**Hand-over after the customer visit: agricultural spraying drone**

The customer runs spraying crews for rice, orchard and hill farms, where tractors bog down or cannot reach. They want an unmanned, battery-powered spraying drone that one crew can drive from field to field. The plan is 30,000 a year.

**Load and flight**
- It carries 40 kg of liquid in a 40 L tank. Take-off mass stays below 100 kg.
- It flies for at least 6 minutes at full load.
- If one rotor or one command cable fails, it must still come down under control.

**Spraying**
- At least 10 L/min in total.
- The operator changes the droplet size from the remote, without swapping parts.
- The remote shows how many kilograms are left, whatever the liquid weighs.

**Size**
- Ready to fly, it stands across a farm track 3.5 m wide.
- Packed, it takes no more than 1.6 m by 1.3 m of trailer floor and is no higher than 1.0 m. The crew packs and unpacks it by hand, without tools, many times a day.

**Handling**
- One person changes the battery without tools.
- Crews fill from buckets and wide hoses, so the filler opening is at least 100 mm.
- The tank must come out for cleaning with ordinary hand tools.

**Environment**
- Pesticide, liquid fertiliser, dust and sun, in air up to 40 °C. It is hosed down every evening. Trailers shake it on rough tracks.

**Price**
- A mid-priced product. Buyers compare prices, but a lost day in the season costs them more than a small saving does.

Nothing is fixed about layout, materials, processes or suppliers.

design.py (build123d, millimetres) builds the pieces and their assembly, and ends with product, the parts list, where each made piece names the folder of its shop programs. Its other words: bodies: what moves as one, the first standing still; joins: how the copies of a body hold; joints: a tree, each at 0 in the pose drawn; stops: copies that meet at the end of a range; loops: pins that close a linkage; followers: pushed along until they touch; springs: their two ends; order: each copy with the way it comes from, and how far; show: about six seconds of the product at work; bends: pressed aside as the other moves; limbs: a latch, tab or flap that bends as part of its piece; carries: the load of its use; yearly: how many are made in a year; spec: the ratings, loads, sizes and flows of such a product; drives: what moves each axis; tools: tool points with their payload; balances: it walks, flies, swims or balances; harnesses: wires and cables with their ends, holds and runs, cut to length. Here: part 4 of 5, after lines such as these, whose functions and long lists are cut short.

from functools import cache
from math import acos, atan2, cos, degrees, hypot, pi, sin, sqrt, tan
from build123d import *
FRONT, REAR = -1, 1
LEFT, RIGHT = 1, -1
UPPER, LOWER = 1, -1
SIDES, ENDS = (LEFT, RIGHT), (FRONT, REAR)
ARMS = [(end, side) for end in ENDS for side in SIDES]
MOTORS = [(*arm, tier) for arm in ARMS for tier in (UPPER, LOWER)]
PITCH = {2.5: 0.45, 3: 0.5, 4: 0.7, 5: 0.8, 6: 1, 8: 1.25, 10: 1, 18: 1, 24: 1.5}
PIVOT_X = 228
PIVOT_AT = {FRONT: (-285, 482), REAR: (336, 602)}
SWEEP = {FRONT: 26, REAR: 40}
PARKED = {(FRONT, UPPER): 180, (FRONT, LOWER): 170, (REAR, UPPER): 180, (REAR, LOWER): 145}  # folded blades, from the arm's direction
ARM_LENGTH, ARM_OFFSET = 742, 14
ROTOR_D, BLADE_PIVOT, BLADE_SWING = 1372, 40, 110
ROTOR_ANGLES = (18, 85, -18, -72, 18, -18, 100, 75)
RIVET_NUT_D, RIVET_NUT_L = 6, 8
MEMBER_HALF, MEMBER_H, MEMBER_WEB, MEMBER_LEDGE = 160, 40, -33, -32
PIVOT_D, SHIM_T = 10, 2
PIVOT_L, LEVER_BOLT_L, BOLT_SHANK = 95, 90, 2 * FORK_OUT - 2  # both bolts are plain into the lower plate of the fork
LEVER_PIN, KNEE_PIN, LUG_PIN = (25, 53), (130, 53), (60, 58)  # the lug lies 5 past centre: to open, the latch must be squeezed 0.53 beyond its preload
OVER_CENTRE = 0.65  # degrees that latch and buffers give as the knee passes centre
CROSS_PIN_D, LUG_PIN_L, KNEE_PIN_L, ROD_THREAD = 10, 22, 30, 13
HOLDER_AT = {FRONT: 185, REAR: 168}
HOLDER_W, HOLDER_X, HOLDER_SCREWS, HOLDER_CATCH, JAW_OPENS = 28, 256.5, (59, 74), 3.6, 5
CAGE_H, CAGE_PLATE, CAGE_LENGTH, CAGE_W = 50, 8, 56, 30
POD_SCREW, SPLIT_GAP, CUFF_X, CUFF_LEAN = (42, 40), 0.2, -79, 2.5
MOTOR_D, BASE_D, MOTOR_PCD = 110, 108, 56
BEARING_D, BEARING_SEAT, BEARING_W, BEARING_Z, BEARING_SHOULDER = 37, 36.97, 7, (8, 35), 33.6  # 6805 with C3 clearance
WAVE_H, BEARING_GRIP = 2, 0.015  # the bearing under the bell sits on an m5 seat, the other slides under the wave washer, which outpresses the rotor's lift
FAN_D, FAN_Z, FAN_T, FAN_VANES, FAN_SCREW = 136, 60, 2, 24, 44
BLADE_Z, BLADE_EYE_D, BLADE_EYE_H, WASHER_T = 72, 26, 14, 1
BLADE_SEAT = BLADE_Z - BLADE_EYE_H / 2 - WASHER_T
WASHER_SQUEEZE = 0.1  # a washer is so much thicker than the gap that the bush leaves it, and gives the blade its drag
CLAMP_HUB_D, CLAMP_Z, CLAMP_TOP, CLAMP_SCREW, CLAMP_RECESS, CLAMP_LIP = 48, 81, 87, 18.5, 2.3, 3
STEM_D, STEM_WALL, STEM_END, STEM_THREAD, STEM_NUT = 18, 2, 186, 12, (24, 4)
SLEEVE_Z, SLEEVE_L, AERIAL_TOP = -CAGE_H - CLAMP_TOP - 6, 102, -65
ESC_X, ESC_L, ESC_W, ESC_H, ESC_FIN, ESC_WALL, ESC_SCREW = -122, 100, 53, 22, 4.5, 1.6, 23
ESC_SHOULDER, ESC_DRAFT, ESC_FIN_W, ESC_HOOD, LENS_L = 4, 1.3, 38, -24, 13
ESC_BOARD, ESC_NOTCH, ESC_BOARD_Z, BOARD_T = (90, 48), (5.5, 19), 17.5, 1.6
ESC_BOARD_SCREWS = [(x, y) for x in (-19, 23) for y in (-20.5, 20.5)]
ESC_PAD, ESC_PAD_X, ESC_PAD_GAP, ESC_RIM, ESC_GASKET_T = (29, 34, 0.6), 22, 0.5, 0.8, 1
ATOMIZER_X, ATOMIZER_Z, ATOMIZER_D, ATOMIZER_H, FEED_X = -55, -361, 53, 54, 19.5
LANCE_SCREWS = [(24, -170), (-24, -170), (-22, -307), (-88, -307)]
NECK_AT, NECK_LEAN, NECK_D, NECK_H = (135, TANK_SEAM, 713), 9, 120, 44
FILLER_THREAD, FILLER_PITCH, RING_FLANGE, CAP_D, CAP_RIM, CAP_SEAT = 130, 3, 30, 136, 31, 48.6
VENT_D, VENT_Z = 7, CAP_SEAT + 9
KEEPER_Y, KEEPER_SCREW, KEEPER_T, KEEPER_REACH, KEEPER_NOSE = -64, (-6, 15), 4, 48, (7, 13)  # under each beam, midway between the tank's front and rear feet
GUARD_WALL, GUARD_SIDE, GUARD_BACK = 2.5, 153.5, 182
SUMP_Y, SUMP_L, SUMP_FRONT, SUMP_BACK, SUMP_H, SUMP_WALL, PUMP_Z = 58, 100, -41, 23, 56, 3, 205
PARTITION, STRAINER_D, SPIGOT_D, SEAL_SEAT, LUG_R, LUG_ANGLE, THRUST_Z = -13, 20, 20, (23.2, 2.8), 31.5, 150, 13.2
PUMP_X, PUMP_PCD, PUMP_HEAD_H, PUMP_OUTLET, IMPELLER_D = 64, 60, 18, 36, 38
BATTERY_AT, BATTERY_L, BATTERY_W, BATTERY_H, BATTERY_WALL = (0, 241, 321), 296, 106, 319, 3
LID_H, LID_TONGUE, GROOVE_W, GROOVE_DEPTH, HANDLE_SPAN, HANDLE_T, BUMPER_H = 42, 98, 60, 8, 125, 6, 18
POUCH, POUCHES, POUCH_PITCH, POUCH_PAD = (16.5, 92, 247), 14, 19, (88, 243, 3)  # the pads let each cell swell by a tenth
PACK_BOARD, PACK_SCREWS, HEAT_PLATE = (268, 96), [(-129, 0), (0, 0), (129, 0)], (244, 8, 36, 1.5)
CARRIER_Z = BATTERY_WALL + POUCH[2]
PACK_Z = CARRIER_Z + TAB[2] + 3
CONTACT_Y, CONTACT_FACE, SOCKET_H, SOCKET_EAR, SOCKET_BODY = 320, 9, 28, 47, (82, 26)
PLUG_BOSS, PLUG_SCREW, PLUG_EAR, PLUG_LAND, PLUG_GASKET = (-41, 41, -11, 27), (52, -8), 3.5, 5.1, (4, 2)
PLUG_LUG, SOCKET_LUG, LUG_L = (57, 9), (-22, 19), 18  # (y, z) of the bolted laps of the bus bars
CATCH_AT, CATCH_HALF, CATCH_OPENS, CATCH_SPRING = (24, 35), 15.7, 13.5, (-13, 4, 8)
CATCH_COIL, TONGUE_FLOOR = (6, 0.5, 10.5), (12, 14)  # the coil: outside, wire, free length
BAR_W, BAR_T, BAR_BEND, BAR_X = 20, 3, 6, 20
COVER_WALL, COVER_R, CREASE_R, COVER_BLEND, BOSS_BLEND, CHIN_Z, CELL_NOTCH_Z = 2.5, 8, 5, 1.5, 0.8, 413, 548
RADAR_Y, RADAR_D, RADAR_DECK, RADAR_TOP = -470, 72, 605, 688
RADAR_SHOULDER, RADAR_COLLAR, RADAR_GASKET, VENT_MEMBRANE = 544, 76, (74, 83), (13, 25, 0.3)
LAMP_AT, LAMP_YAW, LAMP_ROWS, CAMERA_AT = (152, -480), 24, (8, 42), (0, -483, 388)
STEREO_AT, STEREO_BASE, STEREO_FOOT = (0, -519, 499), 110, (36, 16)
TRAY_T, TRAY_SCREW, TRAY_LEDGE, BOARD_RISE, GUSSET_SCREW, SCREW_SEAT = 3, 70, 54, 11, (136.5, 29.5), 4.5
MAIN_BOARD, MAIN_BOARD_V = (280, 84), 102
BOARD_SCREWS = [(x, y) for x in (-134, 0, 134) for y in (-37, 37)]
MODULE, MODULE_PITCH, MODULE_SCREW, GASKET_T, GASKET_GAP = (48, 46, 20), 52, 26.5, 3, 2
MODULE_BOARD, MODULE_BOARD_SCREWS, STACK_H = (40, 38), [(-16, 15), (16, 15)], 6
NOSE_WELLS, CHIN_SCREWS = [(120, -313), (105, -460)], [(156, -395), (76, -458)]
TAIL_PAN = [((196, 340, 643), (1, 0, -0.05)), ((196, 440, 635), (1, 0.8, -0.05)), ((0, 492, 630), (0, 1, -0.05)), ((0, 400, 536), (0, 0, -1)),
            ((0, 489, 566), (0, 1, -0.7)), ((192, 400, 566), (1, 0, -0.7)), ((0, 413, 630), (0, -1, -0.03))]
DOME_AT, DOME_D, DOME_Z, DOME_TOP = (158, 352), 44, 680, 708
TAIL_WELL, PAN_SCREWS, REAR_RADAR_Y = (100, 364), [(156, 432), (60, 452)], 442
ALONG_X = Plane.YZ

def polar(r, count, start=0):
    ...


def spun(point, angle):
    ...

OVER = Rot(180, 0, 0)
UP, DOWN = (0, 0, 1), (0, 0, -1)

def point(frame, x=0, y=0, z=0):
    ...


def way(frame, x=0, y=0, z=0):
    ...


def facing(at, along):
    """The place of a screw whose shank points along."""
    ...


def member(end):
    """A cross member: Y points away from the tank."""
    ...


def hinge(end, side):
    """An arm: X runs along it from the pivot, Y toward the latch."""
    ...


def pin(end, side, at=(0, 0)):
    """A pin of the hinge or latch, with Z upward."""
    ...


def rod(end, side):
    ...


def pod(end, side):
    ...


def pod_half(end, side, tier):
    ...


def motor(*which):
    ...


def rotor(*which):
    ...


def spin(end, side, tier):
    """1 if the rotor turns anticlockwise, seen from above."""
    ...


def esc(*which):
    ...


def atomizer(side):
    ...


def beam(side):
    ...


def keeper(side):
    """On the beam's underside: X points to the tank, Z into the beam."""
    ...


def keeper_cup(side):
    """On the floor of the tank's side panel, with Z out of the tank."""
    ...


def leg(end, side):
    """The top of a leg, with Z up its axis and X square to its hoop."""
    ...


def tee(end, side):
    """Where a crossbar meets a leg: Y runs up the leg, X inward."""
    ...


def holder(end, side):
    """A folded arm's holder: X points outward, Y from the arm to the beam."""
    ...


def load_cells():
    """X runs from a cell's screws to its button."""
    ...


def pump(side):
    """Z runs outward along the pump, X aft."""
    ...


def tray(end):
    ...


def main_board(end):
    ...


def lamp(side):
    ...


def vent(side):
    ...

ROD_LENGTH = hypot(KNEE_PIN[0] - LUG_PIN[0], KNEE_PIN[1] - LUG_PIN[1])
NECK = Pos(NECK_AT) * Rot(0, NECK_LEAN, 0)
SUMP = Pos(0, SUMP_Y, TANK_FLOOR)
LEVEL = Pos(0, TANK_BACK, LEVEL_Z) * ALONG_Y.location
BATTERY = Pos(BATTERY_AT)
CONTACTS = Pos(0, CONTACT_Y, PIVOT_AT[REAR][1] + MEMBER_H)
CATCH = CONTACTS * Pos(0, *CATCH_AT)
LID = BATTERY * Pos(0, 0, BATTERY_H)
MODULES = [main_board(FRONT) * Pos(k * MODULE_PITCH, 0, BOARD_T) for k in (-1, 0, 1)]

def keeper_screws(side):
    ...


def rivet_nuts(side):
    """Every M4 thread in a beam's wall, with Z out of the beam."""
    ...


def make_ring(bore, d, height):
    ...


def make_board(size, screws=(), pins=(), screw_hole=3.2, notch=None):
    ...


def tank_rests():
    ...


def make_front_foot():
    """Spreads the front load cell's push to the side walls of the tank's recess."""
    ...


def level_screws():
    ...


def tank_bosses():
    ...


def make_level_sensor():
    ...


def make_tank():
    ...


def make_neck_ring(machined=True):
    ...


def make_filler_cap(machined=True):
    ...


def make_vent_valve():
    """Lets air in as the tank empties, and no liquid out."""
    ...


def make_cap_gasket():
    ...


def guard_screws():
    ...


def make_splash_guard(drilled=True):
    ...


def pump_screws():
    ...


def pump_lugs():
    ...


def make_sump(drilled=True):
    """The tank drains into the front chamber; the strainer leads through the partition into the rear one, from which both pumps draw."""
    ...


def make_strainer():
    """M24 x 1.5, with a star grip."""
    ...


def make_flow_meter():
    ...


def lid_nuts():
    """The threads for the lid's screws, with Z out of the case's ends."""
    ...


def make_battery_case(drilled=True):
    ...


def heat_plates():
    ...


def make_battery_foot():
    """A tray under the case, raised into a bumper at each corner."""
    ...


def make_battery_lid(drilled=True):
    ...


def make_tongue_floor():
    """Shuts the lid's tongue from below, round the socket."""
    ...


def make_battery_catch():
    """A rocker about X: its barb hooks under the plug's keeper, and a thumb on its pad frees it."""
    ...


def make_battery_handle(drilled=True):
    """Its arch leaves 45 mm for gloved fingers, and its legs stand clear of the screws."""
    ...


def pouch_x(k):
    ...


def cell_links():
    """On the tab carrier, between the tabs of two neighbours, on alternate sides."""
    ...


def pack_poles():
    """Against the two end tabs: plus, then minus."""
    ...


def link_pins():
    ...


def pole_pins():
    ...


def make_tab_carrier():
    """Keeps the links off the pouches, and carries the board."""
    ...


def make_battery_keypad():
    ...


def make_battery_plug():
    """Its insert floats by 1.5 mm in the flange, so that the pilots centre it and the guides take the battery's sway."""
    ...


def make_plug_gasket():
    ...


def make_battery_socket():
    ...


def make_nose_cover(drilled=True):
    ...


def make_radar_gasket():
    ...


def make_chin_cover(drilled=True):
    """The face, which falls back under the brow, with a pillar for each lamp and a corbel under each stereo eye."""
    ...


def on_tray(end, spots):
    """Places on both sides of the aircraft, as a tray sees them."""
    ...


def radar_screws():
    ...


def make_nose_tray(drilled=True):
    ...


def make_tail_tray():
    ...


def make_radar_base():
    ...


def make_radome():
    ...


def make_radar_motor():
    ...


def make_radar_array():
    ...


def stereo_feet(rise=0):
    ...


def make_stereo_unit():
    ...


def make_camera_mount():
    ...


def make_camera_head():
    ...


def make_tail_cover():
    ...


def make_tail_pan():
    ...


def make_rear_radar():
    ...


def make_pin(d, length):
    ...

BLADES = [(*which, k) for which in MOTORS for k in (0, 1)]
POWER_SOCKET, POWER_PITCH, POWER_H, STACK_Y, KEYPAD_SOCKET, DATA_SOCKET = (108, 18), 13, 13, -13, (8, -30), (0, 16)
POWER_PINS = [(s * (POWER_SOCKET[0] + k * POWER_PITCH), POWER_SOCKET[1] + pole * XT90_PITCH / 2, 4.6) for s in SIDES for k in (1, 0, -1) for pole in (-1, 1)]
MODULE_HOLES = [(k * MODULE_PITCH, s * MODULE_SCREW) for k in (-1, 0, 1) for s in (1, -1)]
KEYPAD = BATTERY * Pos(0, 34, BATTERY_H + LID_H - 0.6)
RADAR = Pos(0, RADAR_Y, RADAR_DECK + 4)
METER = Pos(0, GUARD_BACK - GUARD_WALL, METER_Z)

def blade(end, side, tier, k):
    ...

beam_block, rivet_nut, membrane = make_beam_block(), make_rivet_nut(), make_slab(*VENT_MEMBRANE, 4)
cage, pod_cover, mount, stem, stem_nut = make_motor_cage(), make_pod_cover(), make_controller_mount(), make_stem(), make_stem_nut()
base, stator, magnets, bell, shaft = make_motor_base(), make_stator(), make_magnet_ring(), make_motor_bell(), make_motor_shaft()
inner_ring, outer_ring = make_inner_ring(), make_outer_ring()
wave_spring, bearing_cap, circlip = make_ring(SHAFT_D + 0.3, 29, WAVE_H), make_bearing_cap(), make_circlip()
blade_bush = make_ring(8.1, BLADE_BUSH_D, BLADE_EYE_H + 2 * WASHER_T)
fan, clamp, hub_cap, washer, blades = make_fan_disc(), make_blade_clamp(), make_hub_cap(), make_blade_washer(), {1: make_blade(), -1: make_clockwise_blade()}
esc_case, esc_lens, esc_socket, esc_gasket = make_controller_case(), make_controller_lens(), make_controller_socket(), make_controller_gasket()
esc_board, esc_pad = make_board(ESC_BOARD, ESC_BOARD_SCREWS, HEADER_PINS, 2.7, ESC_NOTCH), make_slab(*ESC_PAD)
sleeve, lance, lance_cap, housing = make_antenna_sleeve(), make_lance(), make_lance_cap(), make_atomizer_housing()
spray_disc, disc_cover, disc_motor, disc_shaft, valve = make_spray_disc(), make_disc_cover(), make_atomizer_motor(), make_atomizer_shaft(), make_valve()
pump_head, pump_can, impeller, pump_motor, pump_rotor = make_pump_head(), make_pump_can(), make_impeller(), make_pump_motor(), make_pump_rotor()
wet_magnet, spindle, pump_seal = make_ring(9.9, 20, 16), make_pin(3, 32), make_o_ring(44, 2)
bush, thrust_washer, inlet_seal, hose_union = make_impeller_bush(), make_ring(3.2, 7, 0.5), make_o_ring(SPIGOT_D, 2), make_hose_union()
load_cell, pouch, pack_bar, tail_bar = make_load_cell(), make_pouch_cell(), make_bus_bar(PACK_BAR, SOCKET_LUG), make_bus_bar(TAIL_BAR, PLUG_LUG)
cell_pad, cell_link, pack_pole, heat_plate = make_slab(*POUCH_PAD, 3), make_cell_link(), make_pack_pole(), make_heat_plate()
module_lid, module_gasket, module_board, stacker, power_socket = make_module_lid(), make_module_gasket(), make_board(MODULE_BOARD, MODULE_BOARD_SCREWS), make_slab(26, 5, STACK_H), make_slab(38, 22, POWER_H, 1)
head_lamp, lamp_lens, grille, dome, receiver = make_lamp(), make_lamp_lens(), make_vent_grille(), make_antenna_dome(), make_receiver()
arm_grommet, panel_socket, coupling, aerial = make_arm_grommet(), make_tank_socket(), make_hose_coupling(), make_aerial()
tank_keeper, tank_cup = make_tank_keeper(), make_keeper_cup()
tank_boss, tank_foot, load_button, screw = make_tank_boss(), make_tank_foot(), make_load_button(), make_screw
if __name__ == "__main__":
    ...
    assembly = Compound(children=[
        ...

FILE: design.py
        *[pod_half(*m) * facing((s * POD_SCREW[0], 3, POD_SCREW[1]), (0, -1, 0)) * screw("TAPPING 4.2x13") for m in MOTORS for s in (1, -1)],  # Pod screw
        *[motor(*m) * base for m in MOTORS],  # Motor base
        *[motor(*m) * stator for m in MOTORS],  # Stator
        *[motor(*m) * Pos(*at, 3) * screw("ISO4762 M5x10") for m in MOTORS for at in polar(MOTOR_PCD / 2, 4, 45)],  # Motor screw
        *[motor(*m) * Pos(0, 0, z) * outer_ring for m in MOTORS for z in BEARING_Z],  # Bearing outer ring
        *[motor(*m) * Pos(0, 0, z) * inner_ring for m in MOTORS for z in BEARING_Z],  # Bearing inner ring
        *[rotor(*m) * Pos(0, 0, BEARING_Z[0] - WAVE_H) * wave_spring for m in MOTORS],  # Wave washer
        *[motor(*m) * bearing_cap for m in MOTORS],  # Bearing cap
        *[rotor(*m) * shaft for m in MOTORS],  # Motor shaft
        *[rotor(*m) * Pos(0, 0, BEARING_Z[0] - WAVE_H - 1.2) * circlip for m in MOTORS],  # Circlip
        *[rotor(*m) * bell for m in MOTORS],  # Motor bell
        *[rotor(*m) * magnets for m in MOTORS],  # Magnet ring
        *[rotor(*m) * fan for m in MOTORS],  # Fan disc
        *[rotor(*m) * Pos(*at, FAN_Z + FAN_T) * screw("ISO7380 M3x8") for m in MOTORS for at in polar(FAN_SCREW, 2, 90)],  # Fan screw
        *[rotor(*m) * clamp for m in MOTORS],  # Blade clamp
        *[rotor(*m) * Pos(*at, CLAMP_TOP) * screw("ISO7380 M4x40") for m in MOTORS for at in polar(CLAMP_SCREW, 2, 90)],  # Clamp screw
        *[rotor(*arm, UPPER) * Pos(0, 0, CLAMP_TOP) * hub_cap for arm in ARMS],  # Hub cap
        *[blade(*b) * Rot(90 - 90 * b[2], 0, 0) * blades[1] for b in BLADES if spin(*b[:3]) > 0],  # Anticlockwise blade
        *[blade(*b) * Rot(90 - 90 * b[2], 0, 0) * blades[-1] for b in BLADES if spin(*b[:3]) < 0],  # Clockwise blade
        *[blade(*b) * Pos(0, 0, z - WASHER_SQUEEZE / 2) * washer for b in BLADES for z in (BLADE_EYE_H / 2, -BLADE_EYE_H / 2 - WASHER_T)],  # Blade washer
        *[blade(*b) * Pos(0, 0, BLADE_SEAT - BLADE_Z) * blade_bush for b in BLADES],  # Blade bush
        *[blade(*b) * Pos(0, 0, CLAMP_TOP - BLADE_Z) * screw("ISO7380 M8x35") for b in BLADES],  # Blade bolt
        *[pod(*arm) * Pos(ESC_X, 0, 0) * mount for arm in ARMS],  # Controller mount
        *[esc(*m) * esc_case for m in MOTORS],  # Controller case
        *[esc(*m) * Pos(0, 0, ESC_BOARD_Z) * OVER * esc_board for m in MOTORS],  # Controller board
        *[esc(*m) * Pos(ESC_PAD_X, 0, ESC_BOARD_Z) * esc_pad for m in MOTORS],  # Thermal pad
        *[esc(*m) * Pos(*at, ESC_BOARD_Z - BOARD_T) * OVER * screw("ISO7380 M2.5x6") for m in MOTORS for at in ESC_BOARD_SCREWS],  # Bridge screw
        *[esc(*m) * Pos(0, 0, (ESC_RIM - ESC_GASKET_T) / 2) * esc_gasket for m in MOTORS],  # Controller gasket
        *[esc(*m) * esc_socket for m in MOTORS],  # Controller socket
        *[esc(*m) * Pos(-ESC_L / 2, 0, 0) * Rot(0, ESC_DRAFT - 90, 0) * esc_lens for m in MOTORS if m[0] == FRONT],  # Red lens
        *[esc(*m) * Pos(-ESC_L / 2, 0, 0) * Rot(0, ESC_DRAFT - 90, 0) * esc_lens for m in MOTORS if m[0] == REAR],  # Green lens
        *[esc(*m) * Pos(0, s * ESC_SCREW, ESC_H) * screw("ISO4762 M3x28") for m in MOTORS for s in (1, -1)],  # Controller screw
        *[pod(*arm) * Pos(0, 0, -STEM_END) * stem for arm in ARMS],  # Stem
        *[pod(*arm) * Pos(0, 0, CAGE_PLATE - CAGE_H) * stem_nut for arm in ARMS],  # Stem nut
        *[pod(FRONT, s) * Pos(0, 0, SLEEVE_Z) * sleeve for s in SIDES],  # Antenna sleeve
        *[pod(FRONT, s) * Pos(0, 0, SLEEVE_Z) * aerial for s in SIDES],  # Aerial
        *[pod(REAR, s) * lance for s in SIDES],  # Lance
        *[pod(REAR, s) * lance_cap for s in SIDES],  # Lance cap
        *[pod(REAR, s) * facing((x, -7, z), (0, 1, 0)) * screw("TAPPING 2.9x13") for s in SIDES for x, z in LANCE_SCREWS],  # Lance screw
        *[atomizer(s) * housing for s in SIDES],  # Atomizer housing
        *[atomizer(s) * Pos(0, 0, 2.5) * disc_motor for s in SIDES],  # Atomizer motor
        *[atomizer(s) * Pos(0, 0, 2.5) * disc_shaft for s in SIDES],  # Atomizer shaft
        *[atomizer(s) * Pos(*at, 0) * OVER * screw("ISO7380 M3x8") for s in SIDES for at in polar(8, 2, 90)],  # Atomizer screw
        *[atomizer(s) * Pos(0, 0, -11) * spray_disc for s in SIDES],  # Spray disc
        *[atomizer(s) * Pos(0, 0, -6) * disc_cover for s in SIDES],  # Disc cover
        *[atomizer(s) * Pos(0, 0, -11) * OVER * screw("ISO7380 M2.5x6") for s in SIDES],  # Disc screw
        *[atomizer(s) * Pos(FEED_X, 0, ATOMIZER_H) * valve for s in SIDES],  # Valve
        Pos() * make_tank(),  # Tank-1
        *[p * tank_boss for p in tank_bosses()],  # Tank boss
        *[Pos(p) * tank_foot for p in tank_rests()[1:]],  # Tank foot
        Pos(tank_rests()[0]) * make_front_foot(),  # Front foot-1
        *[keeper_cup(s) * tank_cup for s in SIDES],  # Keeper cup
        *[keeper(s) * tank_keeper for s in SIDES],  # Tank keeper
        *[p * Pos(0, 0, KEEPER_T) * screw("ISO7380 M4x12") for s in SIDES for p in keeper_screws(s)],  # Keeper screw
        NECK * make_neck_ring(),  # Neck ring-1
        NECK * Pos(0, 0, NECK_H + 2.8) * make_cap_gasket(),  # Cap gasket-1
        NECK * make_filler_cap(),  # Filler cap-1
        NECK * Pos(0, 0, VENT_Z) * make_vent_valve(),  # Vent valve-1
        Pos() * make_splash_guard(),  # Splash guard-1
        *[p * screw("TAPPING 4.2x13") for p in guard_screws()],  # Guard screw
        METER * make_flow_meter(),  # Flow meter-1
        *[METER * facing((s * 20, GUARD_WALL - 0.8, 0), (0, -1, 0)) * screw("ISO7380 M4x8") for s in SIDES],  # Meter screw
        LEVEL * make_level_sensor(),  # Level sensor-1
        *[p * screw("TAPPING 4.2x13") for p in level_screws()],  # Level screw
        SUMP * make_sump(),  # Sump-1
        facing((0, SUMP_Y + SUMP_BACK + 8, PUMP_Z), (0, -1, 0)) * make_strainer(),  # Strainer-1
        *[pump(s) * pump_head for s in SIDES],  # Pump head
        *[pump(s) * Pos(PUMP_OUTLET, 0, PUMP_HEAD_H / 2) * ALONG_X.location * hose_union for s in SIDES],  # Hose union
        *[pump(s) * Pos(0, 0, PUMP_HEAD_H - 0.75) * pump_seal for s in SIDES],  # Pump seal
        *[pump(s) * Pos(0, 0, PUMP_HEAD_H) * pump_can for s in SIDES],  # Pump can
        *[pump(s) * Pos(0, 0, THRUST_Z - 3) * spindle for s in SIDES],  # Pump spindle
        *[pump(s) * Pos(0, 0, THRUST_Z) * thrust_washer for s in SIDES],  # Thrust washer
        *[pump(s) * Pos(0, 0, PUMP_HEAD_H - 3) * bush for s in SIDES],  # Impeller bush
        *[pump(s) * Pos(0, 0, PUMP_HEAD_H) * impeller for s in SIDES],  # Impeller
        *[pump(s) * Pos(0, 0, PUMP_HEAD_H + 2) * wet_magnet for s in SIDES],  # Wet magnet
        *[pump(s) * Pos(0, 0, PUMP_HEAD_H + 2.5) * pump_motor for s in SIDES],  # Pump motor
        *[pump(s) * Pos(0, 0, PUMP_HEAD_H + 2.5) * pump_rotor for s in SIDES],  # Pump rotor
        *[pump(s) * Pos(*at, PUMP_HEAD_H + 5.5) * screw("TAPPING 3.5x13") for s in SIDES for at in pump_screws()],  # Pump screw
        *[pump(s) * Pos(0, 0, -SEAL_SEAT[1] / 2) * inlet_seal for s in SIDES],  # Inlet seal
        *[pump(s) * Pos(*at, PUMP_HEAD_H / 2) * screw("TAPPING 3.5x19") for s in SIDES for at in pump_lugs()],  # Sump screw
        BATTERY * make_battery_case(),  # Battery case-1
        BATTERY * make_battery_foot(),  # Battery foot-1
        *[BATTERY * p * rivet_nut for p in lid_nuts()],  # Lid nut
        *[BATTERY * Pos(pouch_x(k), 0, BATTERY_WALL) * Rot(0, 0, 180 * k) * pouch for k in range(POUCHES)],  # Pouch cell
        *[BATTERY * Pos(pouch_x(k - 0.5) - POUCH_PAD[2] / 2, 0, BATTERY_WALL + POUCH[2] / 2) * ALONG_X.location * cell_pad for k in range(POUCHES + 1)],  # Cell pad
        BATTERY * Pos(0, 0, CARRIER_Z) * make_tab_carrier(),  # Tab carrier-1
        *[BATTERY * p * cell_link for p in cell_links()],  # Cell link
        *[BATTERY * p * pack_pole for p in pack_poles()],  # Pack pole
        BATTERY * Pos(0, 0, PACK_Z) * make_board(PACK_BOARD, PACK_SCREWS, link_pins() + pole_pins()),  # Battery board-1
        *[BATTERY * Pos(*at, PACK_Z + BOARD_T) * screw("TAPPING 2.9x9.5") for at in PACK_SCREWS],  # Carrier screw
        *[p * heat_plate for p in heat_plates()],  # Heat plate
        *[Pos(s * BAR_X, 0, 0) * pack_bar for s in SIDES],  # Battery bus bar
        CONTACTS * make_battery_socket(),  # Battery socket-1
        *[CONTACTS * Pos(s * BAR_X, SOCKET_LUG[0], SOCKET_LUG[1] + BAR_T) * screw("ISO7380 M5x8") for s in SIDES],  # Socket lug screw
        *[CONTACTS * Pos(*at, SOCKET_H - SCREW_SEAT) * OVER * screw("TAPPING 4.2x13") for at in polar(SOCKET_EAR, 2)],  # Contact screw
        LID * make_battery_lid(),  # Battery lid-1
        *[BATTERY * p * Pos(0, 0, 4) * screw("ISO7380 M4x10") for p in lid_nuts()],  # Lid screw
        LID * make_tongue_floor(),  # Tongue floor-1
        CATCH * make_battery_catch(),  # Battery catch-1
        CATCH * Pos(-20, 0, 0) * ALONG_X.location * make_pin(3, 40),  # Catch pin-1
        CATCH * Pos(0, *CATCH_SPRING[:2]) * make_ring(CATCH_COIL[0] - 2 * CATCH_COIL[1], CATCH_COIL[0], CATCH_SPRING[2]),  # Catch spring-1
        KEYPAD * make_battery_keypad(),  # Battery keypad-1
        BATTERY * Pos(0, 0, BATTERY_H + LID_H) * make_battery_handle(),  # Battery handle-1
        *[BATTERY * Pos(s * HANDLE_SPAN, 0, BATTERY_H + LID_H + HANDLE_T) * screw("TAPPING 4.2x19") for s in SIDES],  # Handle screw
        CONTACTS * make_battery_plug(),  # Battery plug-1
        *[CONTACTS * Pos(s * PLUG_SCREW[0], PLUG_SCREW[1], PLUG_EAR) * screw("ISO7380 M4x12") for s in SIDES],  # Plug screw
        CONTACTS * Pos(0, 0, PLUG_LAND - 0.3) * make_plug_gasket(),  # Plug gasket-1
        *[Pos(s * BAR_X, 0, 0) * tail_bar for s in SIDES],  # Tail bus bar
        *[CONTACTS * Pos(s * BAR_X, PLUG_LUG[0], PLUG_LUG[1] + BAR_T) * screw("ISO7380 M5x10") for s in SIDES],  # Plug lug screw
        tray(FRONT) * make_nose_tray(),  # Nose tray-1
        tray(REAR) * make_tail_tray(),  # Tail tray-1
        *[tray(e) * Pos(s * TRAY_SCREW, TRAY_LEDGE, TRAY_T) * screw("ISO7380 M4x10") for e, s in ARMS],  # Tray screw
        *[member(FRONT) * facing((s * GUSSET_SCREW[0], 49, GUSSET_SCREW[1]), (0, -1, 0)) * screw("ISO7380 M4x12") for s in SIDES],  # Gusset screw
        main_board(FRONT) * make_board(MAIN_BOARD, BOARD_SCREWS + MODULE_HOLES, POWER_PINS),  # Distribution board-1
        main_board(REAR) * make_board(MAIN_BOARD, BOARD_SCREWS, POWER_PINS),  # Power board-1
        *[main_board(e) * Pos(*at, BOARD_T) * screw("TAPPING 2.9x9.5") for e in ENDS for at in BOARD_SCREWS],  # Board screw
        *[main_board(e) * Pos(e * s * POWER_SOCKET[0], POWER_SOCKET[1], BOARD_T) * power_socket for e, s in ARMS],  # Power socket
        *[p * Pos(0, STACK_Y, 0) * stacker for p in MODULES],  # Module connector
        MODULES[0] * Pos(0, 0, STACK_H) * module_board,  # Spray board-1
        MODULES[1] * Pos(0, 0, STACK_H) * module_board,  # Avionics board-1
        MODULES[2] * Pos(0, 0, STACK_H) * module_board,  # Radio board-1
        *[p * Pos(0, 0, (GASKET_GAP - GASKET_T) / 2) * module_gasket for p in MODULES],  # Module gasket
        *[p * Pos(0, 0, GASKET_GAP) * module_lid for p in MODULES],  # Module lid
        *[p * Pos(*at, STACK_H) * OVER * screw("TAPPING 2.9x6.5") for p in MODULES for at in MODULE_BOARD_SCREWS],  # Module board screw
        *[main_board(FRONT) * Pos(*at) * OVER * screw("TAPPING 2.9x9.5") for at in MODULE_HOLES],  # Module screw
        Pos(0, RADAR_Y, point(tray(FRONT)).Z + TRAY_T) * make_radar_base(),  # Radar base-1
        *[Pos(x, RADAR_Y + y, point(tray(FRONT)).Z) * OVER * screw("TAPPING 4.2x13") for x, y in radar_screws()],  # Radar screw
        RADAR * make_radar_motor(),  # Radar motor-1
        RADAR * make_radar_array(),  # Radar array-1
        *[RADAR * Pos(*at, -2.5) * OVER * screw("ISO7380 M3x8") for at in polar(14, 2)],  # Scanner screw
        Pos(0, RADAR_Y, RADAR_DECK) * make_radome(),  # Radome-1
        Pos(0, RADAR_Y, RADAR_SHOULDER + (GASKET_GAP - GASKET_T) / 2) * make_radar_gasket(),  # Radar gasket-1
        Pos(STEREO_AT) * make_stereo_unit(),  # Stereo unit-1
        *[Pos(STEREO_AT) * Pos(at) * OVER * screw("ISO7380 M4x10") for at in stereo_feet(-TRAY_T)],  # Stereo screw
        *[lamp(s) * head_lamp for s in SIDES],  # Head lamp
        *[lamp(s) * Pos(0, 0, z) * lamp_lens for s in SIDES for z in LAMP_ROWS],  # Lamp lens
        *[lamp(s) * Pos(0, y, -TRAY_T) * OVER * screw("ISO7380 M4x10") for s in SIDES for y in (32, 44)],  # Lamp screw
        Pos() * make_nose_cover(),  # Nose cover-1
        *[vent(s) * grille for s in SIDES],  # Vent grille
        *[vent(s) * Pos(0, -3, -COVER_WALL) * OVER * membrane for s in SIDES],  # Vent membrane
        *[Pos(s * at[0], at[1], PIVOT_AT[e][1] + MEMBER_H + COVER_WALL) * screw("ISO7380 M4x10") for e, at in zip(ENDS, (NOSE_WELLS[0], TAIL_WELL)) for s in SIDES],  # Cover screw
        *[Pos(s * NOSE_WELLS[1][0], NOSE_WELLS[1][1], 500 + COVER_WALL) * screw("TAPPING 4.2x13") for s in SIDES],  # Nose screw
        Pos() * make_chin_cover(),  # Chin cover-1
        *[tray(FRONT) * Pos(*at, -COVER_WALL) * OVER * screw("TAPPING 4.2x13") for at in on_tray(FRONT, CHIN_SCREWS)],  # Chin screw
        Pos(CAMERA_AT) * make_camera_mount(),  # Camera mount-1
        Pos(CAMERA_AT) * make_camera_head(),  # Camera head-1
        *[Pos(s * 14, CAMERA_AT[1], CHIN_Z + COVER_WALL) * screw("ISO7380 M3x8") for s in SIDES],  # Camera screw
        Pos() * make_tail_cover(),  # Tail cover-1
        *[Pos(s * DOME_AT[0], DOME_AT[1], DOME_Z) * receiver for s in SIDES],  # Satellite receiver
        *[Pos(s * DOME_AT[0], DOME_AT[1], DOME_Z) * dome for s in SIDES],  # Antenna dome

        Pos() * make_tail_pan(),  # Tail pan-1
        *[tray(REAR) * Pos(*at, -SCREW_SEAT) * OVER * screw("TAPPING 4.2x13") for at in on_tray(REAR, PAN_SCREWS)],  # Pan screw
        Pos(0, REAR_RADAR_Y, TAIL_PAN[3][0][2]) * make_rear_radar(),  # Rear radar-1
        *[Pos(s * 24, REAR_RADAR_Y, TAIL_PAN[3][0][2] + COVER_WALL) * screw("ISO7380 M4x10") for s in SIDES],  # Rear radar screw
    ])


# ---------------------------------------------------------------- product

BLACK, CHARCOAL, GREY = "#1c1c1e plastic", "#3b3c40 plastic", "#b9bdc6 plastic"
BLACK_COAT, DARK_COAT = "#1c1c1e paint", "#333438 paint"
CORNERS = ["Front left", "Front right", "Rear left", "Rear right"]

MADE = {
    ("aluminium 6061-T6", BLACK_COAT): ["Front member", "Rear member", "Left beam", "Right beam", "Landing hoop", "Crossbar", "Blade clamp"],
    ("aluminium 6061-T6", "aluminium"): ["Motor cage", "Stem", "Beam block"],
    ("aluminium 6063-T6", "aluminium"): ["Heat plate"],
    ("aluminium 6063-T6", DARK_COAT): ["Controller mount"],
    ("aluminium A380", BLACK_COAT): [*[f"{c} {part}" for part in ("seat", "socket") for c in CORNERS], "Arm root", "Latch lever", "Motor base", "Motor bell", "Tank keeper"],
    ("aluminium A380", DARK_COAT): ["Controller case", "Module lid"],
    ("stainless steel 303", "stainless steel"): ["Cross pin", "Knee pin"],
    ("stainless steel 304", "stainless steel"): ["Catch spring"],
    ("stainless steel 420", "stainless steel"): ["Motor shaft"],
    ("copper", "#d9601a paint"): ["Battery bus bar", "Tail bus bar"],
    ("copper", "nickel"): ["Cell link", "Pack pole"],
    ("PA6-GF30", BLACK): ["Tee clamp", "Tee cap", "Arm holder", "Left battery guide", "Right battery guide", "Bearing cap", "Fan disc", "Lance", "Lance cap",
                          "Nose tray", "Tail tray", "Battery handle", "Battery catch"],
    ("PA6-CF30", CHARCOAL): ["Anticlockwise blade", "Clockwise blade"],
    ("PP", "#26272a plastic"): ["Pod cover", "Filler cap"],
    ("PP", CHARCOAL): ["Splash guard"],
    ("PP-GF30", BLACK): ["Atomizer housing", "Spray disc", "Disc cover", "Pump head", "Pump can", "Impeller"],
    ("PTFE", "white plastic"): ["Blade washer"],
    ("HDPE", "#ececee plastic"): ["Tank", "Tank boss", "Keeper cup"],
    ("HDPE", BLACK): ["Neck ring", "Sump", "Tank foot", "Front foot"],
    ("TPE", BLACK): ["Hub cap"],
    ("rubber EPDM", "black rubber"): ["Arm grommet", "Controller gasket"],
    ("foam", "black rubber"): ["Module gasket", "Plug gasket", "Radar gasket", "Cell pad"],  # closed-cell EPDM
    ("rubber FKM", "black rubber"): ["Cap gasket"],
    ("PC", "#ff3524 plastic"): ["Red lens"],
    ("PC", "#25e05a plastic"): ["Green lens"],
    ("PC-ABS V0", CHARCOAL): ["Battery case", "Battery lid", "Battery foot", "Tongue floor", "Tab carrier"],
    ("ASA", GREY): ["Nose cover", "Tail cover", "Tail pan", "Antenna dome"],
    ("ASA", "#7c8087 plastic"): ["Radome"],
    ("ASA", "#55575c plastic"): ["Chin cover"],
    ("ASA", CHARCOAL): ["Radar base", "Vent grille"],
    ("ASA", BLACK): ["Antenna sleeve"],
    ("FR4", "green plastic"): ["Controller board", "Battery board", "Distribution board", "Power board", "Spray board", "Avionics board", "Radio board"],
}

# Every machine screw is fitted with thread-locking compound
HIGH_TENSILE = {  # class 10.9, zinc flake
    "ISO4762 M6x25": ["Seat screw"], "ISO7380 M6x12": ["Beam bolt"], "ISO7380 M6x20": ["Beam screw"], "ISO7040 M10": ["Pivot nut"],
    "ISO4762 M5x10": ["Motor screw"], "ISO7380 M8x35": ["Blade bolt"],
}
STAINLESS = {
    "ISO7380 M5x8": ["Root screw", "Cage screw", "Socket lug screw"], "ISO7380 M5x10": ["Plug lug screw"],
    "ISO4762 M5x12": ["Socket screw"], "ISO7380 M5x40": ["Leg bolt"], "ISO7040 M6": ["Lever nut"],
    "ISO7380 M4x8": ["Meter screw"], "ISO7380 M4x10": ["Tray screw", "Stereo screw", "Lamp screw", "Cover screw", "Rear radar screw", "Coupling screw", "Flange screw", "Lid screw"],
    "ISO7380 M4x12": ["Holder screw", "Guide screw", "Plug screw", "Gusset screw", "Keeper screw"], "ISO7380 M4x30": ["Load cell screw"], "ISO7380 M4x40": ["Clamp screw"],
    "ISO7380 M3x8": ["Fan screw", "Atomizer screw", "Scanner screw", "Camera screw"], "ISO4762 M3x28": ["Controller screw"], "ISO7380 M2.5x6": ["Disc screw", "Bridge screw"],
    "TAPPING 2.9x6.5": ["Module board screw"], "TAPPING 2.9x9.5": ["Board screw", "Module screw", "Carrier screw"],
    "TAPPING 2.9x13": ["Tee screw", "Lance screw"], "TAPPING 3.5x13": ["Pump screw"], "TAPPING 3.5x19": ["Sump screw"],
    "TAPPING 4.2x13": ["Pod screw", "Radar screw", "Nose screw", "Chin screw", "Pan screw", "Guard screw", "Level screw", "Contact screw"], "TAPPING 4.2x19": ["Handle screw"],
    "ISO2338 3x32": ["Pump spindle"], "ISO2338 3x40": ["Catch pin"], "ISO7089 M3": ["Thrust washer"],
}
STANDARD = [(HIGH_TENSILE, {"finish": "zinc steel", "material": "bolt steel 23MnB4"}), (STAINLESS, {"finish": "stainless steel", "material": "stainless steel 304"}),
            ({"ORING 44x2": ["Pump seal"], "ORING 20x2": ["Inlet seal"]}, {"finish": "black rubber", "material": "rubber FKM"}),
            ({"NYLON M10": ["Pivot shim"], "BEARING 6805": ["Bearing outer ring", "Bearing inner ring"]}, {})]


def unit(name, finish, material, grams, threads=()):
    """A bought unit; its threads are (male, size, from, to)."""
    listed = [{"male": male, "d": d, "pitch": PITCH[d], "from": a, "to": b} for male, d, a, b in threads]
    return {"bought": name, "finish": finish, "material": material, "grams": grams, **({"threads": listed} if listed else {})}


OUTRUNNER = "frameless outrunner motor 100 x 33, 48 rpm/V, 52 V 4000 W"
DISC_MOTOR = "sealed brushless motor with driver, 28 x 40, 52 V 100 W at 7300 rpm, 14000 rpm unloaded"
PUMP_MOTOR = "sealed brushless motor with driver and magnetic coupling, 52 V 100 W, 12000 rpm"
SCANNER = "24 GHz phased-array radar on its scanner motor and slip ring, 12 V 15 W"
GIMBAL = "pilot camera with H.264 encoder and USB, on a one-axis gimbal motor, 12 V 3 W"
LOAD_CELL = "load cell 50 kg with overload stop, rubber button and CAN output, 12 V"
LAMP = "twin LED spot lamp with lenses, 12 V 6 W"
UNITS = {
    "Front arm tube": unit("carbon fibre tube 50 x 2 x 714, drilled for a front arm", "#232427 plastic", "carbon fibre", 330),
    "Rear arm tube": unit("carbon fibre tube 50 x 2 x 714, drilled for a rear arm", "#232427 plastic", "carbon fibre", 330),
    "Pivot bolt": unit(f"short-thread button head bolt M10 x {PIVOT_L}, plain shank {BOLT_SHANK:g}, class 10.9, zinc flake", "zinc steel", "bolt steel 23MnB4", 63),
    "Lever bolt": unit(f"short-thread socket cap bolt M6 x {LEVER_BOLT_L}, plain shank {BOLT_SHANK:g}, A2-70", "stainless steel", "stainless steel 304", 22),
    "Latch rod": unit("stainless turnbuckle rod M5 x 78, left and right hand with nylon locking patches, 6 across flats", "stainless steel", "stainless steel 304", 16,
                      [(True, 5, (ROD_THREAD, 0, 0), (-4, 0, 0)), (True, 5, (ROD_LENGTH - ROD_THREAD, 0, 0), (ROD_LENGTH + 4, 0, 0))]),
    "Stop buffer": unit("self-adhesive polyurethane buffer 18 x 6.5 x 2, 60 Shore D", "black rubber", "polyurethane rubber", 0.3),
    "Latch magnet": unit("neodymium disc magnet 6 x 3", "nickel", "neodymium", 0.6),
    "Latch switch": unit("potted reed switch 6 x 24 with leads, normally open, 3.3 V", BLACK, "ABS", 2),
    "Blade bush": unit("ground stainless spacer sleeve 8.1 x 13 x 16", "stainless steel", "stainless steel 420", 10),
    "Stem nut": unit("thin lock nut M18 x 1, 24 across flats", "stainless steel", "stainless steel 304", 8, [(False, STEM_D, (0, 0, 0), (0, 0, STEM_NUT[1]))]),
    "Wave washer": unit("stainless nested wave spring washer 25.3 x 29, three turns of 0.6, 3.3 high when free, 350 N at 2", "stainless steel", "stainless spring steel 301", 2),  # drawn without its waves
    "Stator": unit(OUTRUNNER, "copper", "electrical steel M270-35A", 720),
    "Magnet ring": unit(OUTRUNNER, "#2b2c30 paint", "steel", 330),
    "Circlip": {**unit("circlip DIN 471 25 x 1.2, stainless", "stainless steel", "stainless spring steel 301", 2), "flexible": True},
    "Thermal pad": unit("self-adhesive insulating thermal pad 29 x 34 x 0.6, 6 W/mK", "grey rubber", "acrylic rubber", 2),
    "Controller socket": unit("potted right-angle board header: XT90, three 5.5 mm bullet sockets of 120 A, JST PH 2 and JST GH 2", BLACK, "PA6", 24),  # four connectors drawn as one
    "Atomizer motor": unit(DISC_MOTOR, "aluminium", "aluminium", 100, [(False, 3, (*at, 0), (*at, 7)) for at in polar(8, 2, 90)]),
    "Atomizer shaft": unit(DISC_MOTOR, "stainless steel", "stainless steel 316", 6, [(False, 2.5, (0, 0, -11.5), (0, 0, -5.5))]),
    "Aerial": unit("potted helical aerial 2.4 GHz with coaxial lead", BLACK, "ABS", 3),
    "Valve": unit("solenoid valve 12 V 2 W, normally shut, 4 mm orifice, with a union nut for 8 x 5 hose", BLACK, "PP", 28),
    "Vent valve": unit("duckbill vent valve for a 7 mm hole, FKM", "black rubber", "rubber FKM", 1),
    "Vent membrane": unit("self-adhesive vent membrane of water-repellent polyester, 13 x 25", BLACK, "PET", 0.1),
    "Load cell": unit(LOAD_CELL, BLACK_COAT, "aluminium", 75),
    "Load button": unit(LOAD_CELL, "black rubber", "rubber EPDM", 6),
    "Flow meter": unit("two-channel electromagnetic flow meter 12 V, 12 L/min, with union nuts for 8 x 5 hose", BLACK, "PP", 260, [(False, 4, (s * 20, 0, 0), (s * 20, -10, 0)) for s in SIDES]),
    "Level sensor": unit("capacitive level sensor 12 V", BLACK, "ABS", 14),
    "Tank socket": unit("flanged push-pull socket 8-way for mounting from outside, solder cups, IP68, 250 V 5 A", "nickel", "brass", 16),
    "Hose coupling": unit("elbow coupling with union nuts for 8 x 5 hose, and a foot for two M4 screws", BLACK, "PP", 7),
    "Hose union": unit("hose union M10 x 1 with seal and nut, for 8 x 5 hose, 10 bar", BLACK, "PP", 3, [(True, 10, (0, 0, 0), (0, 0, -8))]),
    "Lid nut": unit("sealed blind rivet nut M4, knurled, flush head, for a 6 mm hole", "zinc steel", "steel", 1, [(False, 4, (0, 0, 0), (0, 0, -RIVET_NUT_L))]),
    "Rivet nut": unit("blind rivet nut M4, knurled, flush head, for a 6 mm hole", "zinc steel", "steel", 1, [(False, 4, (0, 0, 0), (0, 0, -RIVET_NUT_L))]),
    "Battery keypad": unit("self-adhesive membrane key with four charge LEDs, 3.3 V", BLACK, "PET", 2),
    "Strainer": unit("strainer cartridge 50 mesh with sealed star cap, M24 x 1.5", BLACK, "PP", 26, [(True, 24, (0, 0, 0), (0, 0, -10))]),
    "Pump motor": unit(PUMP_MOTOR, BLACK_COAT, "aluminium", 190),
    "Pump rotor": unit(PUMP_MOTOR, "steel", "steel", 70),
    "Wet magnet": unit(PUMP_MOTOR, CHARCOAL, "PP", 18),  # ferrite in a skin of PP
    "Impeller bush": unit("flanged carbon bush 3 x 6 x 20", CHARCOAL, "carbon graphite", 1),
    "Pouch cell": unit("lithium pouch cell 3.73 V 34 Ah, 16.5 x 92 x 247, with nickel-clad tabs", "aluminium", "lithium polymer", 816),
    "Battery socket": unit("sealed battery blade socket with two data contacts, 100 V 360 A, 700 A for 10 s", BLACK, "PBT-GF30 V0", 110,
                           [(False, 5, (s * BAR_X, *SOCKET_LUG), (s * BAR_X, SOCKET_LUG[0], SOCKET_LUG[1] - 6)) for s in SIDES]),
    "Battery plug": unit("floating battery blade plug with pilots, keeper and two data contacts, 100 V 360 A, 700 A for 10 s", "gold", "PBT-GF30 V0", 140,
                         [(False, 5, (s * BAR_X, *PLUG_LUG), (s * BAR_X, PLUG_LUG[0], 1.2)) for s in SIDES]),
    "Power socket": unit("two XT90 upright board sockets of 90 A and a pair of 8 mm bullet contacts of 170 A", "yellow plastic", "PA6", 36),  # drawn as one
    "Module connector": unit("board-to-board connector pair, 24 ways, 6 high", BLACK, "PA6", 2),
    "Radar motor": unit(SCANNER, "aluminium", "aluminium", 90, [(False, 3, (*at, 0), (*at, 7)) for at in polar(14, 2)]),
    "Radar array": unit(SCANNER, "green plastic", "aluminium", 110),
    "Stereo unit": unit("stereo camera unit 12 V 4 W, base 110", BLACK, "aluminium", 130, [(False, 4, *ends) for ends in zip(stereo_feet(), stereo_feet(9))]),
    "Head lamp": unit(LAMP, DARK_COAT, "aluminium", 60, [(False, 4, (0, y, 0), (0, y, 9)) for y in (32, 44)]),
    "Lamp lens": unit(LAMP, "chrome", "PC", 1),  # a clear lens over a chromed reflector
    "Camera mount": unit(GIMBAL, "#7c8087 plastic", "aluminium", 55, [(False, 3, (s * 14, 0, 25), (s * 14, 0, 18)) for s in SIDES]),
    "Camera head": unit(GIMBAL, CHARCOAL, "aluminium", 35),
    "Satellite receiver": unit("RTK satellite receiver with antenna and compass, CAN, 12 V 1 W", "white plastic", "ABS", 35),
    "Rear radar": unit("rear and downward radar 24 GHz, CAN, 12 V 4 W", "#55575c plastic", "ASA", 190, [(False, 4, (s * 24, 0, 0), (s * 24, 0, -9)) for s in SIDES]),
}

pieces = {name: {"folder": "controller_lens" if name.endswith("lens") else name.lower().replace(" ", "_"), "material": material, "finish": finish}
          for (material, finish), names in MADE.items() for name in names}
pieces |= {name: {"bought": size} | kind for sizes, kind in STANDARD for size, names in sizes.items() for name in names} | UNITS
pieces["Pivot bolt"]["threads"] = [{"male": True, "d": PIVOT_D, "pitch": 1.5, "from": (0, 0, -BOLT_SHANK), "to": (0, 0, -PIVOT_L)}]
pieces["Lever bolt"]["threads"] = [{"male": True, "d": 6, "pitch": PITCH[6], "from": (0, 0, -BOLT_SHANK), "to": (0, 0, -LEVER_BOLT_L)}]
pieces["Stem"]["threads"] = [{"male": True, "d": STEM_D, "pitch": 1, "from": (0, 0, STEM_END - CAGE_H + STEM_THREAD), "to": (0, 0, STEM_END - CAGE_H)}]
pieces["Motor cage"]["threads"] = [{"male": False, "d": STEM_D, "pitch": 1, "from": (0, 0, -CAGE_H), "to": (0, 0, CAGE_PLATE - CAGE_H)}]
pieces["Neck ring"]["threads"] = [{"male": True, "d": FILLER_THREAD, "pitch": FILLER_PITCH, "from": (0, 0, NECK_H + 3), "to": (0, 0, 36)}]
pieces["Filler cap"]["threads"] = [{"male": False, "d": FILLER_THREAD, "pitch": FILLER_PITCH, "from": (0, 0, 31), "to": (0, 0, NECK_H + 3)}]

bodies, joints, joins, stops, loops, limbs, bends, drives, order = {"frame": []}, [], [], [], [], [], [], [], []


def of(name, index=0, each=1):
    """The copies of a piece that belong to the index-th unit."""
    return [f"{name}-{index * each + k + 1}" for k in range(each)]


def one_each(index, *names):
    return [f"{name}-{index + 1}" for name in names]


def put(copies, along=None, travel=60, **more):
    return {"put": copies} | ({"from": list(Vector(along)), "travel": travel} if along else {}) | more


def group(name, steps, along, travel=60, **more):
    return [{"group": name, "steps": steps}, put([f"@{name}"], along, travel, **more)]


def turns(name, on, copies, frame, **more):
    bodies[name] = copies
    joints.append({"name": name, "type": "hinge", "on": on, "moves": name, "at": list(point(frame)), "axis": list(way(frame, z=1)), **more})


def rotor_name(end, side, tier):
    return f"{CORNERS[ARMS.index((end, side))].lower()} {'upper' if tier == UPPER else 'lower'} rotor"


def blade_copy(which):
    hand = spin(*which[:3])
    return f"{'Anticlockwise' if hand > 0 else 'Clockwise'} blade-{[b for b in BLADES if spin(*b[:3]) == hand].index(which) + 1}"


def tube_copy(end, side):
    return f"{'Front' if end == FRONT else 'Rear'} arm tube-{SIDES.index(side) + 1}"


def parked(end, side, turns_made=0):
    """Both rotors of an arm with their blades folded together."""
    pose = {}
    for tier in (UPPER, LOWER):
        name, heading = rotor_name(end, side, tier), end * side * PARKED[end, tier]
        angle = (tier * (heading - ROTOR_ANGLES[MOTORS.index((end, side, tier))]) + 90) % 360 - 180
        pose |= {name: angle + 360 * turns_made * end * side, f"{name} blade 1": 88, f"{name} blade 2": -88}
    return pose


def folded(end):
    """The angle at which an arm's tube lies in its holder."""
    return round(SWEEP[end] + 90 - degrees(atan2(HOLDER_X - 0.2 - PIVOT_X - ARM_OFFSET, HOLDER_AT[end] - HOLDER_W / 2)), 1)


def knee_travel(end):
    """How far the latch rod swings against its lever, from past centre to the folded arm."""
    lever = (Vector(KNEE_PIN) - Vector(LEVER_PIN)).length
    spans = [(Vector(spun(LUG_PIN, -angle)) - Vector(LEVER_PIN)).length for angle in (0, folded(end))]
    return sum(degrees(acos((lever**2 + ROD_LENGTH**2 - span**2) / (2 * lever * ROD_LENGTH))) for span in spans)


def fold(end, side):
    return {f"{CORNERS[ARMS.index((end, side))].lower()} latch rod": knee_travel(end)}


def add_motor(which, arm):
    """One motor with its propeller; gives the steps that build the motor and those that fit the blades."""
    m, name, up = MOTORS.index(which), rotor_name(*which), way(motor(*which), z=1)
    base, stator, wave, cap, shaft, clip, bell, magnets, fan, clamp = one_each(
        m, "Motor base", "Stator", "Wave washer", "Bearing cap", "Motor shaft", "Circlip", "Motor bell", "Magnet ring", "Fan disc", "Blade clamp")
    outer, inner, washers, bushes = of("Bearing outer ring", m, 2), of("Bearing inner ring", m, 2), of("Blade washer", m, 4), of("Blade bush", m, 2)
    hub_cap, wings = of("Hub cap", m // 2) * (which[2] == UPPER), [blade_copy((*which, k)) for k in (0, 1)]
    bodies[arm] += [base, stator, cap, *outer, *of("Motor screw", m, 4)]
    turns(name, arm, [shaft, clip, wave, bell, magnets, fan, clamp, *inner, *washers, *bushes, *hub_cap, *of("Fan screw", m, 2), *of("Clamp screw", m, 2), *of("Blade bolt", m, 2)], motor(*which))
    drives.append({"joint": name, "by": [stator, magnets], "rated": 10, "peak": 19, "speed": 15000})
    joins.extend([[stator, base, "glue"], [magnets, bell, "glue"], [shaft, bell, "press"], [inner[1], shaft, "press"], [clip, shaft, "snap"],
                  *[[r, base, "press"] for r in outer], *[[c, clamp, "snap"] for c in hub_cap]])
    for k, wing in enumerate(wings):
        turns(f"{name} blade {k + 1}", name, [wing], blade(*which, k), range=[-BLADE_SWING, BLADE_SWING], holds_by=[washers[2 * k], wing])
    turning = [put([bell]), put([shaft], up), put([magnets], -up)]
    whole = [put([base]), put([stator], up), put([outer[1], inner[1]], up), *group(f"bell {m + 1}", turning, up, 70)]  # a sleeve backs the inner ring as the shaft is pressed in
    whole += [put([outer[0], inner[0]], -up), put([wave], -up, 20), put([clip], -up, 20), put([cap], -up, 20)]
    return ([*group(f"motor {m + 1}", whole, up, 150), put(of("Motor screw", m, 4), up, 80),
             put([fan], up, 20), put(of("Fan screw", m, 2), up, 20)],
            [put(bushes, up, 20), put(washers[1::2], up, 20), put(wings, up, 30), put(washers[::2], up, 20), put([clamp], up, 40), put(of("Clamp screw", m, 2), up), put(of("Blade bolt", m, 2), up),
             *[put([c], up, 20) for c in hub_cap]])


def add_controller(which, arm):
    m, out = MOTORS.index(which), way(esc(*which), z=1)
    case, board, pad_, socket, gasket = one_each(m, "Controller case", "Controller board", "Thermal pad", "Controller socket", "Controller gasket")
    lens, screws = f"{'Red' if which[0] == FRONT else 'Green'} lens-{m % 4 + 1}", of("Bridge screw", m, 4)
    bodies[arm] += [case, board, pad_, socket, gasket, lens, *screws, *of("Controller screw", m, 2)]
    joins.extend([[pad_, case, "glue"], [socket, board, "solder"], [socket, case, "glue"], [lens, case, "glue"]])  # socket and lens are bedded in sealant
    inside = [put([case]), put([pad_], -out, 30), *group(f"bridge {m + 1}", [put([board]), put([socket], -out, 30)], -out, 30), put(screws, -out, 30), put([lens], way(esc(*which), x=-1), 20)]
    return [put([gasket], out, 20), *group(f"controller {m + 1}", inside, out, 40), put(of("Controller screw", m, 2), out, 40)]


def add_arm(end, side):
    """One arm with its latch and both drives; gives the steps that fit its propellers."""
    a = ARMS.index((end, side))
    corner, tube = CORNERS[a].lower(), tube_copy(end, side)
    arm, along, latch, up, axis = f"{corner} arm", way(hinge(end, side), x=1), way(hinge(end, side), y=1), way(pin(end, side), z=1), way(pod(end, side), z=1)
    root, lever, link, cage, mount, stem, root_screw, seal = one_each(a, "Arm root", "Latch lever", "Latch rod", "Motor cage", "Controller mount", "Stem", "Root screw", "Arm grommet")
    shims, pads, pins = of("Pivot shim", a, 2), of("Stop buffer", a, 2), one_each(a, "Cross pin", "Knee pin")
    stem_nut, switch, magnet = one_each(a, "Stem nut", "Latch switch", "Latch magnet")
    first = ({} if end == FRONT else parked(FRONT, side) | fold(FRONT, side)) | parked(end, side) | {f"{corner} holder jaw": JAW_OPENS}
    limbs.append({"name": f"{corner} holder jaw", "of": f"Arm holder-{a + 1}", "box": [[HOLDER_X - 36, -40, -HOLDER_W], [HOLDER_X + 30, -10, HOLDER_W]],
                  "at": list(point(holder(end, side), HOLDER_X - 27, -10)), "axis": list(way(holder(end, side), z=-1)), "range": [0, JAW_OPENS]})
    turns(arm, "frame", [root, tube, seal, cage, mount, stem, stem_nut, switch, root_screw, *of("Cage screw", a, 2), *of("Pod cover", a, 2), *of("Pod screw", a, 4)], hinge(end, side) * OVER,
          range=[-OVER_CENTRE, folded(end)], holds_by=[shims[0], root], after=first)  # the shims only drag; the toggle locks the open arm and the holder the folded one
    turns(f"{corner} latch", "frame", [lever, magnet], hinge(end, side) * Pos(*LEVER_PIN))
    turns(f"{corner} latch rod", f"{corner} latch", [link, *pins], hinge(end, side) * Pos(*KNEE_PIN), range=[0, knee_travel(end)], after=first)
    loops.append({"between": [f"{corner} latch rod", arm], "at": list(point(hinge(end, side), *LUG_PIN)), "axis": list(up)})
    stops.extend([{"joint": arm, "at": 0, "between": [root, pads[0]]}, {"joint": arm, "at": folded(end), "between": [tube, f"Arm holder-{a + 1}"]}])
    joins.extend([[seal, tube, "press"], [tube, root, "glue"], [mount, tube, "glue"], [cage, tube, "glue"], *[[c, b, "clamp"] for c in of("Pod cover", a, 2) for b in of("Motor base", a, 2)]])
    joins.extend([[switch, tube, "glue"], [magnet, lever, "glue"], *[[p, f"{CORNERS[a]} seat-1", "glue"] for p in pads]])
    bends.extend([p, root] for p in pads)
    thread = way(rod(end, side), x=1)
    toggle = [put([root]), put(pins[:1], up, 50), put([link], thread, 20),
              *group(f"{corner} latch", [put([lever]), put([magnet], -latch, 20), put(pins[1:], up, 40)], thread, 14, path=[list(thread * 11), list(latch * 90)])]
    steps = [put([tube]), put([switch], -along, 120), put([seal], -along, 30), *group(f"{corner} root", toggle, -along, 140), put([root_screw], -latch, 20), put([mount], along, 230),
             put([cage], along, 70), put([stem_nut], along, 50), put([stem], -axis, 20)]
    steps += [put([s], way(pod_half(end, side, tier), y=1), 20) for s, tier in zip(of("Cage screw", a, 2), (UPPER, LOWER))]
    later = []
    for tier in (UPPER, LOWER):
        fit, wings = add_motor((end, side, tier), arm)
        steps += fit + add_controller((end, side, tier), arm)
        later += wings
    steps += [put(shims[:1], up, 10), put(shims[1:], -up, 10)]
    order.extend([put(pads, along, 20), *group(arm, steps, along, 110), put(of("Pivot bolt", a), up, 110), put(of("Pivot nut", a), -up, 25),
                  put(of("Lever bolt", a), up, 100), put(of("Lever nut", a), -up, 20)])
    return later


def add_lance(side):
    k, arm, axis, across = SIDES.index(side), f"{CORNERS[2 + SIDES.index(side)].lower()} arm", way(pod(REAR, side), z=1), way(pod(REAR, side), y=1)
    half, cap, housing, drive, shaft, wheel, cover, valve = one_each(k, "Lance", "Lance cap", "Atomizer housing", "Atomizer motor", "Atomizer shaft", "Spray disc", "Disc cover", "Valve")
    name = f"{('left', 'right')[k]} spray disc"
    bodies[arm] += [half, cap, housing, drive, valve, *of("Lance screw", k, 4), *of("Atomizer screw", k, 2)]
    turns(name, arm, [shaft, wheel, cover, *of("Disc screw", k)], atomizer(side))
    drives.append({"joint": name, "by": [drive, shaft], "rated": 0.13, "peak": 0.2, "speed": 84000})
    joins.extend([[cover, wheel, "weld"], [valve, housing, "press"], *[[h, held, "clamp"] for h in (half, cap) for held in (f"Stem-{k + 3}", housing)]])
    head = [put([housing]), put([drive, shaft], axis, 70), put(of("Atomizer screw", k, 2), -axis, 20), put([valve], axis, 20),
            *group(name, [put([wheel]), put([cover], axis, 20)], -axis, 20), put(of("Disc screw", k), -axis, 20)]
    order.extend([put([half], across, 40), *group(f"atomizer {k + 1}", head, -across, 70), put([cap], -across, 40), put(of("Lance screw", k, 4), -across, 40)])


def pump_steps(side):
    k, out = SIDES.index(side), Vector(side, 0, 0)
    head, seal, can, spindle, washer, bush, wheel, magnet, drive, cup = one_each(
        k, "Pump head", "Pump seal", "Pump can", "Pump spindle", "Thrust washer", "Impeller bush", "Impeller", "Wet magnet", "Pump motor", "Pump rotor")
    name = f"{('left', 'right')[k]} pump"
    turns(name, "frame", [wheel, bush, magnet, cup], pump(side))  # rotor and impeller are two bodies that magnets couple through the can
    drives.append({"joint": name, "by": [drive, cup], "rated": 0.07, "peak": 0.12, "speed": 72000})
    joins.extend([[bush, wheel, "press"], [magnet, wheel, "weld"]])
    steps = [put([head]), put(of("Hose union", k), (0, 1, 0), 20), put([seal], out, 10), put([spindle], out, 20), put([washer], out, 40),
             *group(f"impeller {k + 1}", [put([wheel]), put([bush], -out, 40), put([magnet], out, 30)], out, 50),
             put([can], out, 40), put([drive, cup], out, 40), put(of("Pump screw", k, 3), out, 90), put(of("Inlet seal", k), -out, 20)]
    return [*group(name, steps, out, 30), put(of("Sump screw", k, 2), out, 110)]


# Frame and landing gear
order.append(put(["Front member-1"]))
for a, (end, side) in enumerate(ARMS[:2]):
    order += [put([f"{CORNERS[a]} seat-1"], (side, 0, 0), 20), put(of("Seat screw", a, 4), (side, 0, 0), 150)]
tail_frame = [put(["Rear member-1"]), *[step for a, side in zip((2, 3), SIDES) for step in (put([f"{CORNERS[a]} seat-1"], (side, 0, 0), 20), put(of("Seat screw", a, 4), (side, 0, 0), 150))]]
for k, side in enumerate(SIDES):
    tube, seats = ("Left beam-1", "Right beam-1")[k], rivet_nuts(side)
    nuts = of("Rivet nut", k, len(seats))
    steps = [put([tube]), *[put([nut], way(p, z=1), 20) for nut, p in zip(nuts, seats)]]
    for a, end in zip((k, k + 2), ENDS):
        steps += [put(of("Beam block", a, 2), way(beam(side), y=end), 70), put(of("Beam bolt", a, 2), (side, 0, 0), 20)]
    order += group(f"beam {k + 1}", steps, (side, 0, 0), 140)
    joins += [[nut, tube, "crimp"] for nut in nuts]
order += group("tail frame", tail_frame, way(beam(LEFT), y=1))
for a, (end, side) in enumerate(ARMS):
    order.append(put(of("Beam screw", a, 4), (-side, 0, 0), 30))
for k, side in enumerate(SIDES):
    gear = [put(of("Landing hoop", k))]
    for a, end in zip((k, k + 2), ENDS):
        gear += [put([f"{CORNERS[a]} socket-1"], way(leg(end, side), z=1), 70), put(of("Leg bolt", a), way(leg(end, side), y=end))]
    order += [*group(f"landing gear {k + 1}", gear, DOWN, 30), put(of("Socket screw", k, 2) + of("Socket screw", k + 2, 2), DOWN, 30)]
for a, (end, side) in enumerate(ARMS):
    normal, bar = way(tee(end, side), z=1), f"Crossbar-{a // 2 + 1}"
    order += [put(of("Tee clamp", a), normal, 30), *[put([bar], -normal, 30)] * (side == LEFT), put(of("Tee cap", a), -normal, 30), put(of("Tee screw", a, 3), -normal, 30),
              put(of("Arm holder", a), (side, 0, 0), 20), put(of("Holder screw", a, 2), (side, 0, 0), 20)]
    joins += [[half, held, "clamp"] for half in one_each(a, "Tee clamp", "Tee cap") for held in (bar, f"Landing hoop-{a % 2 + 1}")]
order += [put(["Left battery guide-1", "Right battery guide-1"], UP, 20), put(of("Guide screw", 0, 4), way(beam(LEFT), z=1)), *[put(one_each(k, "Load cell", "Load button"), UP, 20) for k in range(3)],
          *[put(of("Load cell screw", k, 2), way(cell, z=1), 50) for k, cell in enumerate(load_cells())]]
for k, side in enumerate(SIDES):
    order += [put(of("Hose coupling", k), DOWN, 20), put(of("Coupling screw", k, 2), way(beam(side), z=-1), 30)]

# Arms
propellers = [step for arm in ARMS for step in add_arm(*arm)]

# Boards and sensors
MODULE_BOARDS = ["Spray board-1", "Avionics board-1", "Radio board-1"]
modules = [step for k, board in enumerate(MODULE_BOARDS) for step in group(f"module {k + 1}", [put(of("Module lid", k)), put([board], DOWN, 20), put(of("Module board screw", k, 2), DOWN, 20)], UP, 30)]
nose_board = [put(["Distribution board-1"]), put(of("Power socket", 0, 2) + of("Module connector", 0, 3), UP, 30), put(of("Module gasket", 0, 3), UP, 30), *modules, put(of("Module screw", 0, 6), DOWN, 20)]
radar = [put(["Radar base-1"]), put(["Radar motor-1", "Radar array-1"], UP, 20), put(of("Scanner screw", 0, 2), DOWN, 170), put(["Radome-1"], UP, 90), put(["Radar gasket-1"], UP, 150)]
order += [put(["Nose tray-1"], (0, -1, 0), 60), put(["Tail tray-1"], UP, 90), put(of("Tray screw", 0, 4), UP, 90), put(of("Gusset screw", 0, 2), (0, -1, 0), 30),
          put(["Battery plug-1"], UP, 20), put(of("Plug screw", 0, 2), UP, 30), put(["Plug gasket-1"], UP, 30), *group("nose board", nose_board, UP, 90),
          *group("tail board", [put(["Power board-1"]), put(of("Power socket", 1, 2) + of("Tail bus bar", 0, 2), UP, 30)], UP, 90), put(of("Plug lug screw", 0, 2), UP, 30),
          put(of("Board screw", 0, 12), UP, 40),
          *group("radar", radar, UP, 60), put(of("Radar screw", 0, 2), DOWN, 20), put(["Stereo unit-1"], UP, 70), put(of("Stereo screw", 0, 2), DOWN, 20),
          *[put([f"Head lamp-{k + 1}", *of("Lamp lens", k, 2)], UP, 70) for k in (0, 1)], put(of("Lamp screw", 0, 4), DOWN, 20)]
joins += [[f"Power socket-{a + 1}", "Distribution board-1" if a < 2 else "Power board-1", "solder"] for a in range(4)]
joins += [[f"Module connector-{k + 1}", board, "solder"] for k in range(3) for board in (MODULE_BOARDS[k], "Distribution board-1")]
joins += [[bar, "Power board-1", "solder"] for bar in of("Tail bus bar", 0, 2)] + [["Radome-1", "Radar base-1", "weld"]]
turns("radar scanner", "frame", ["Radar array-1"], RADAR)
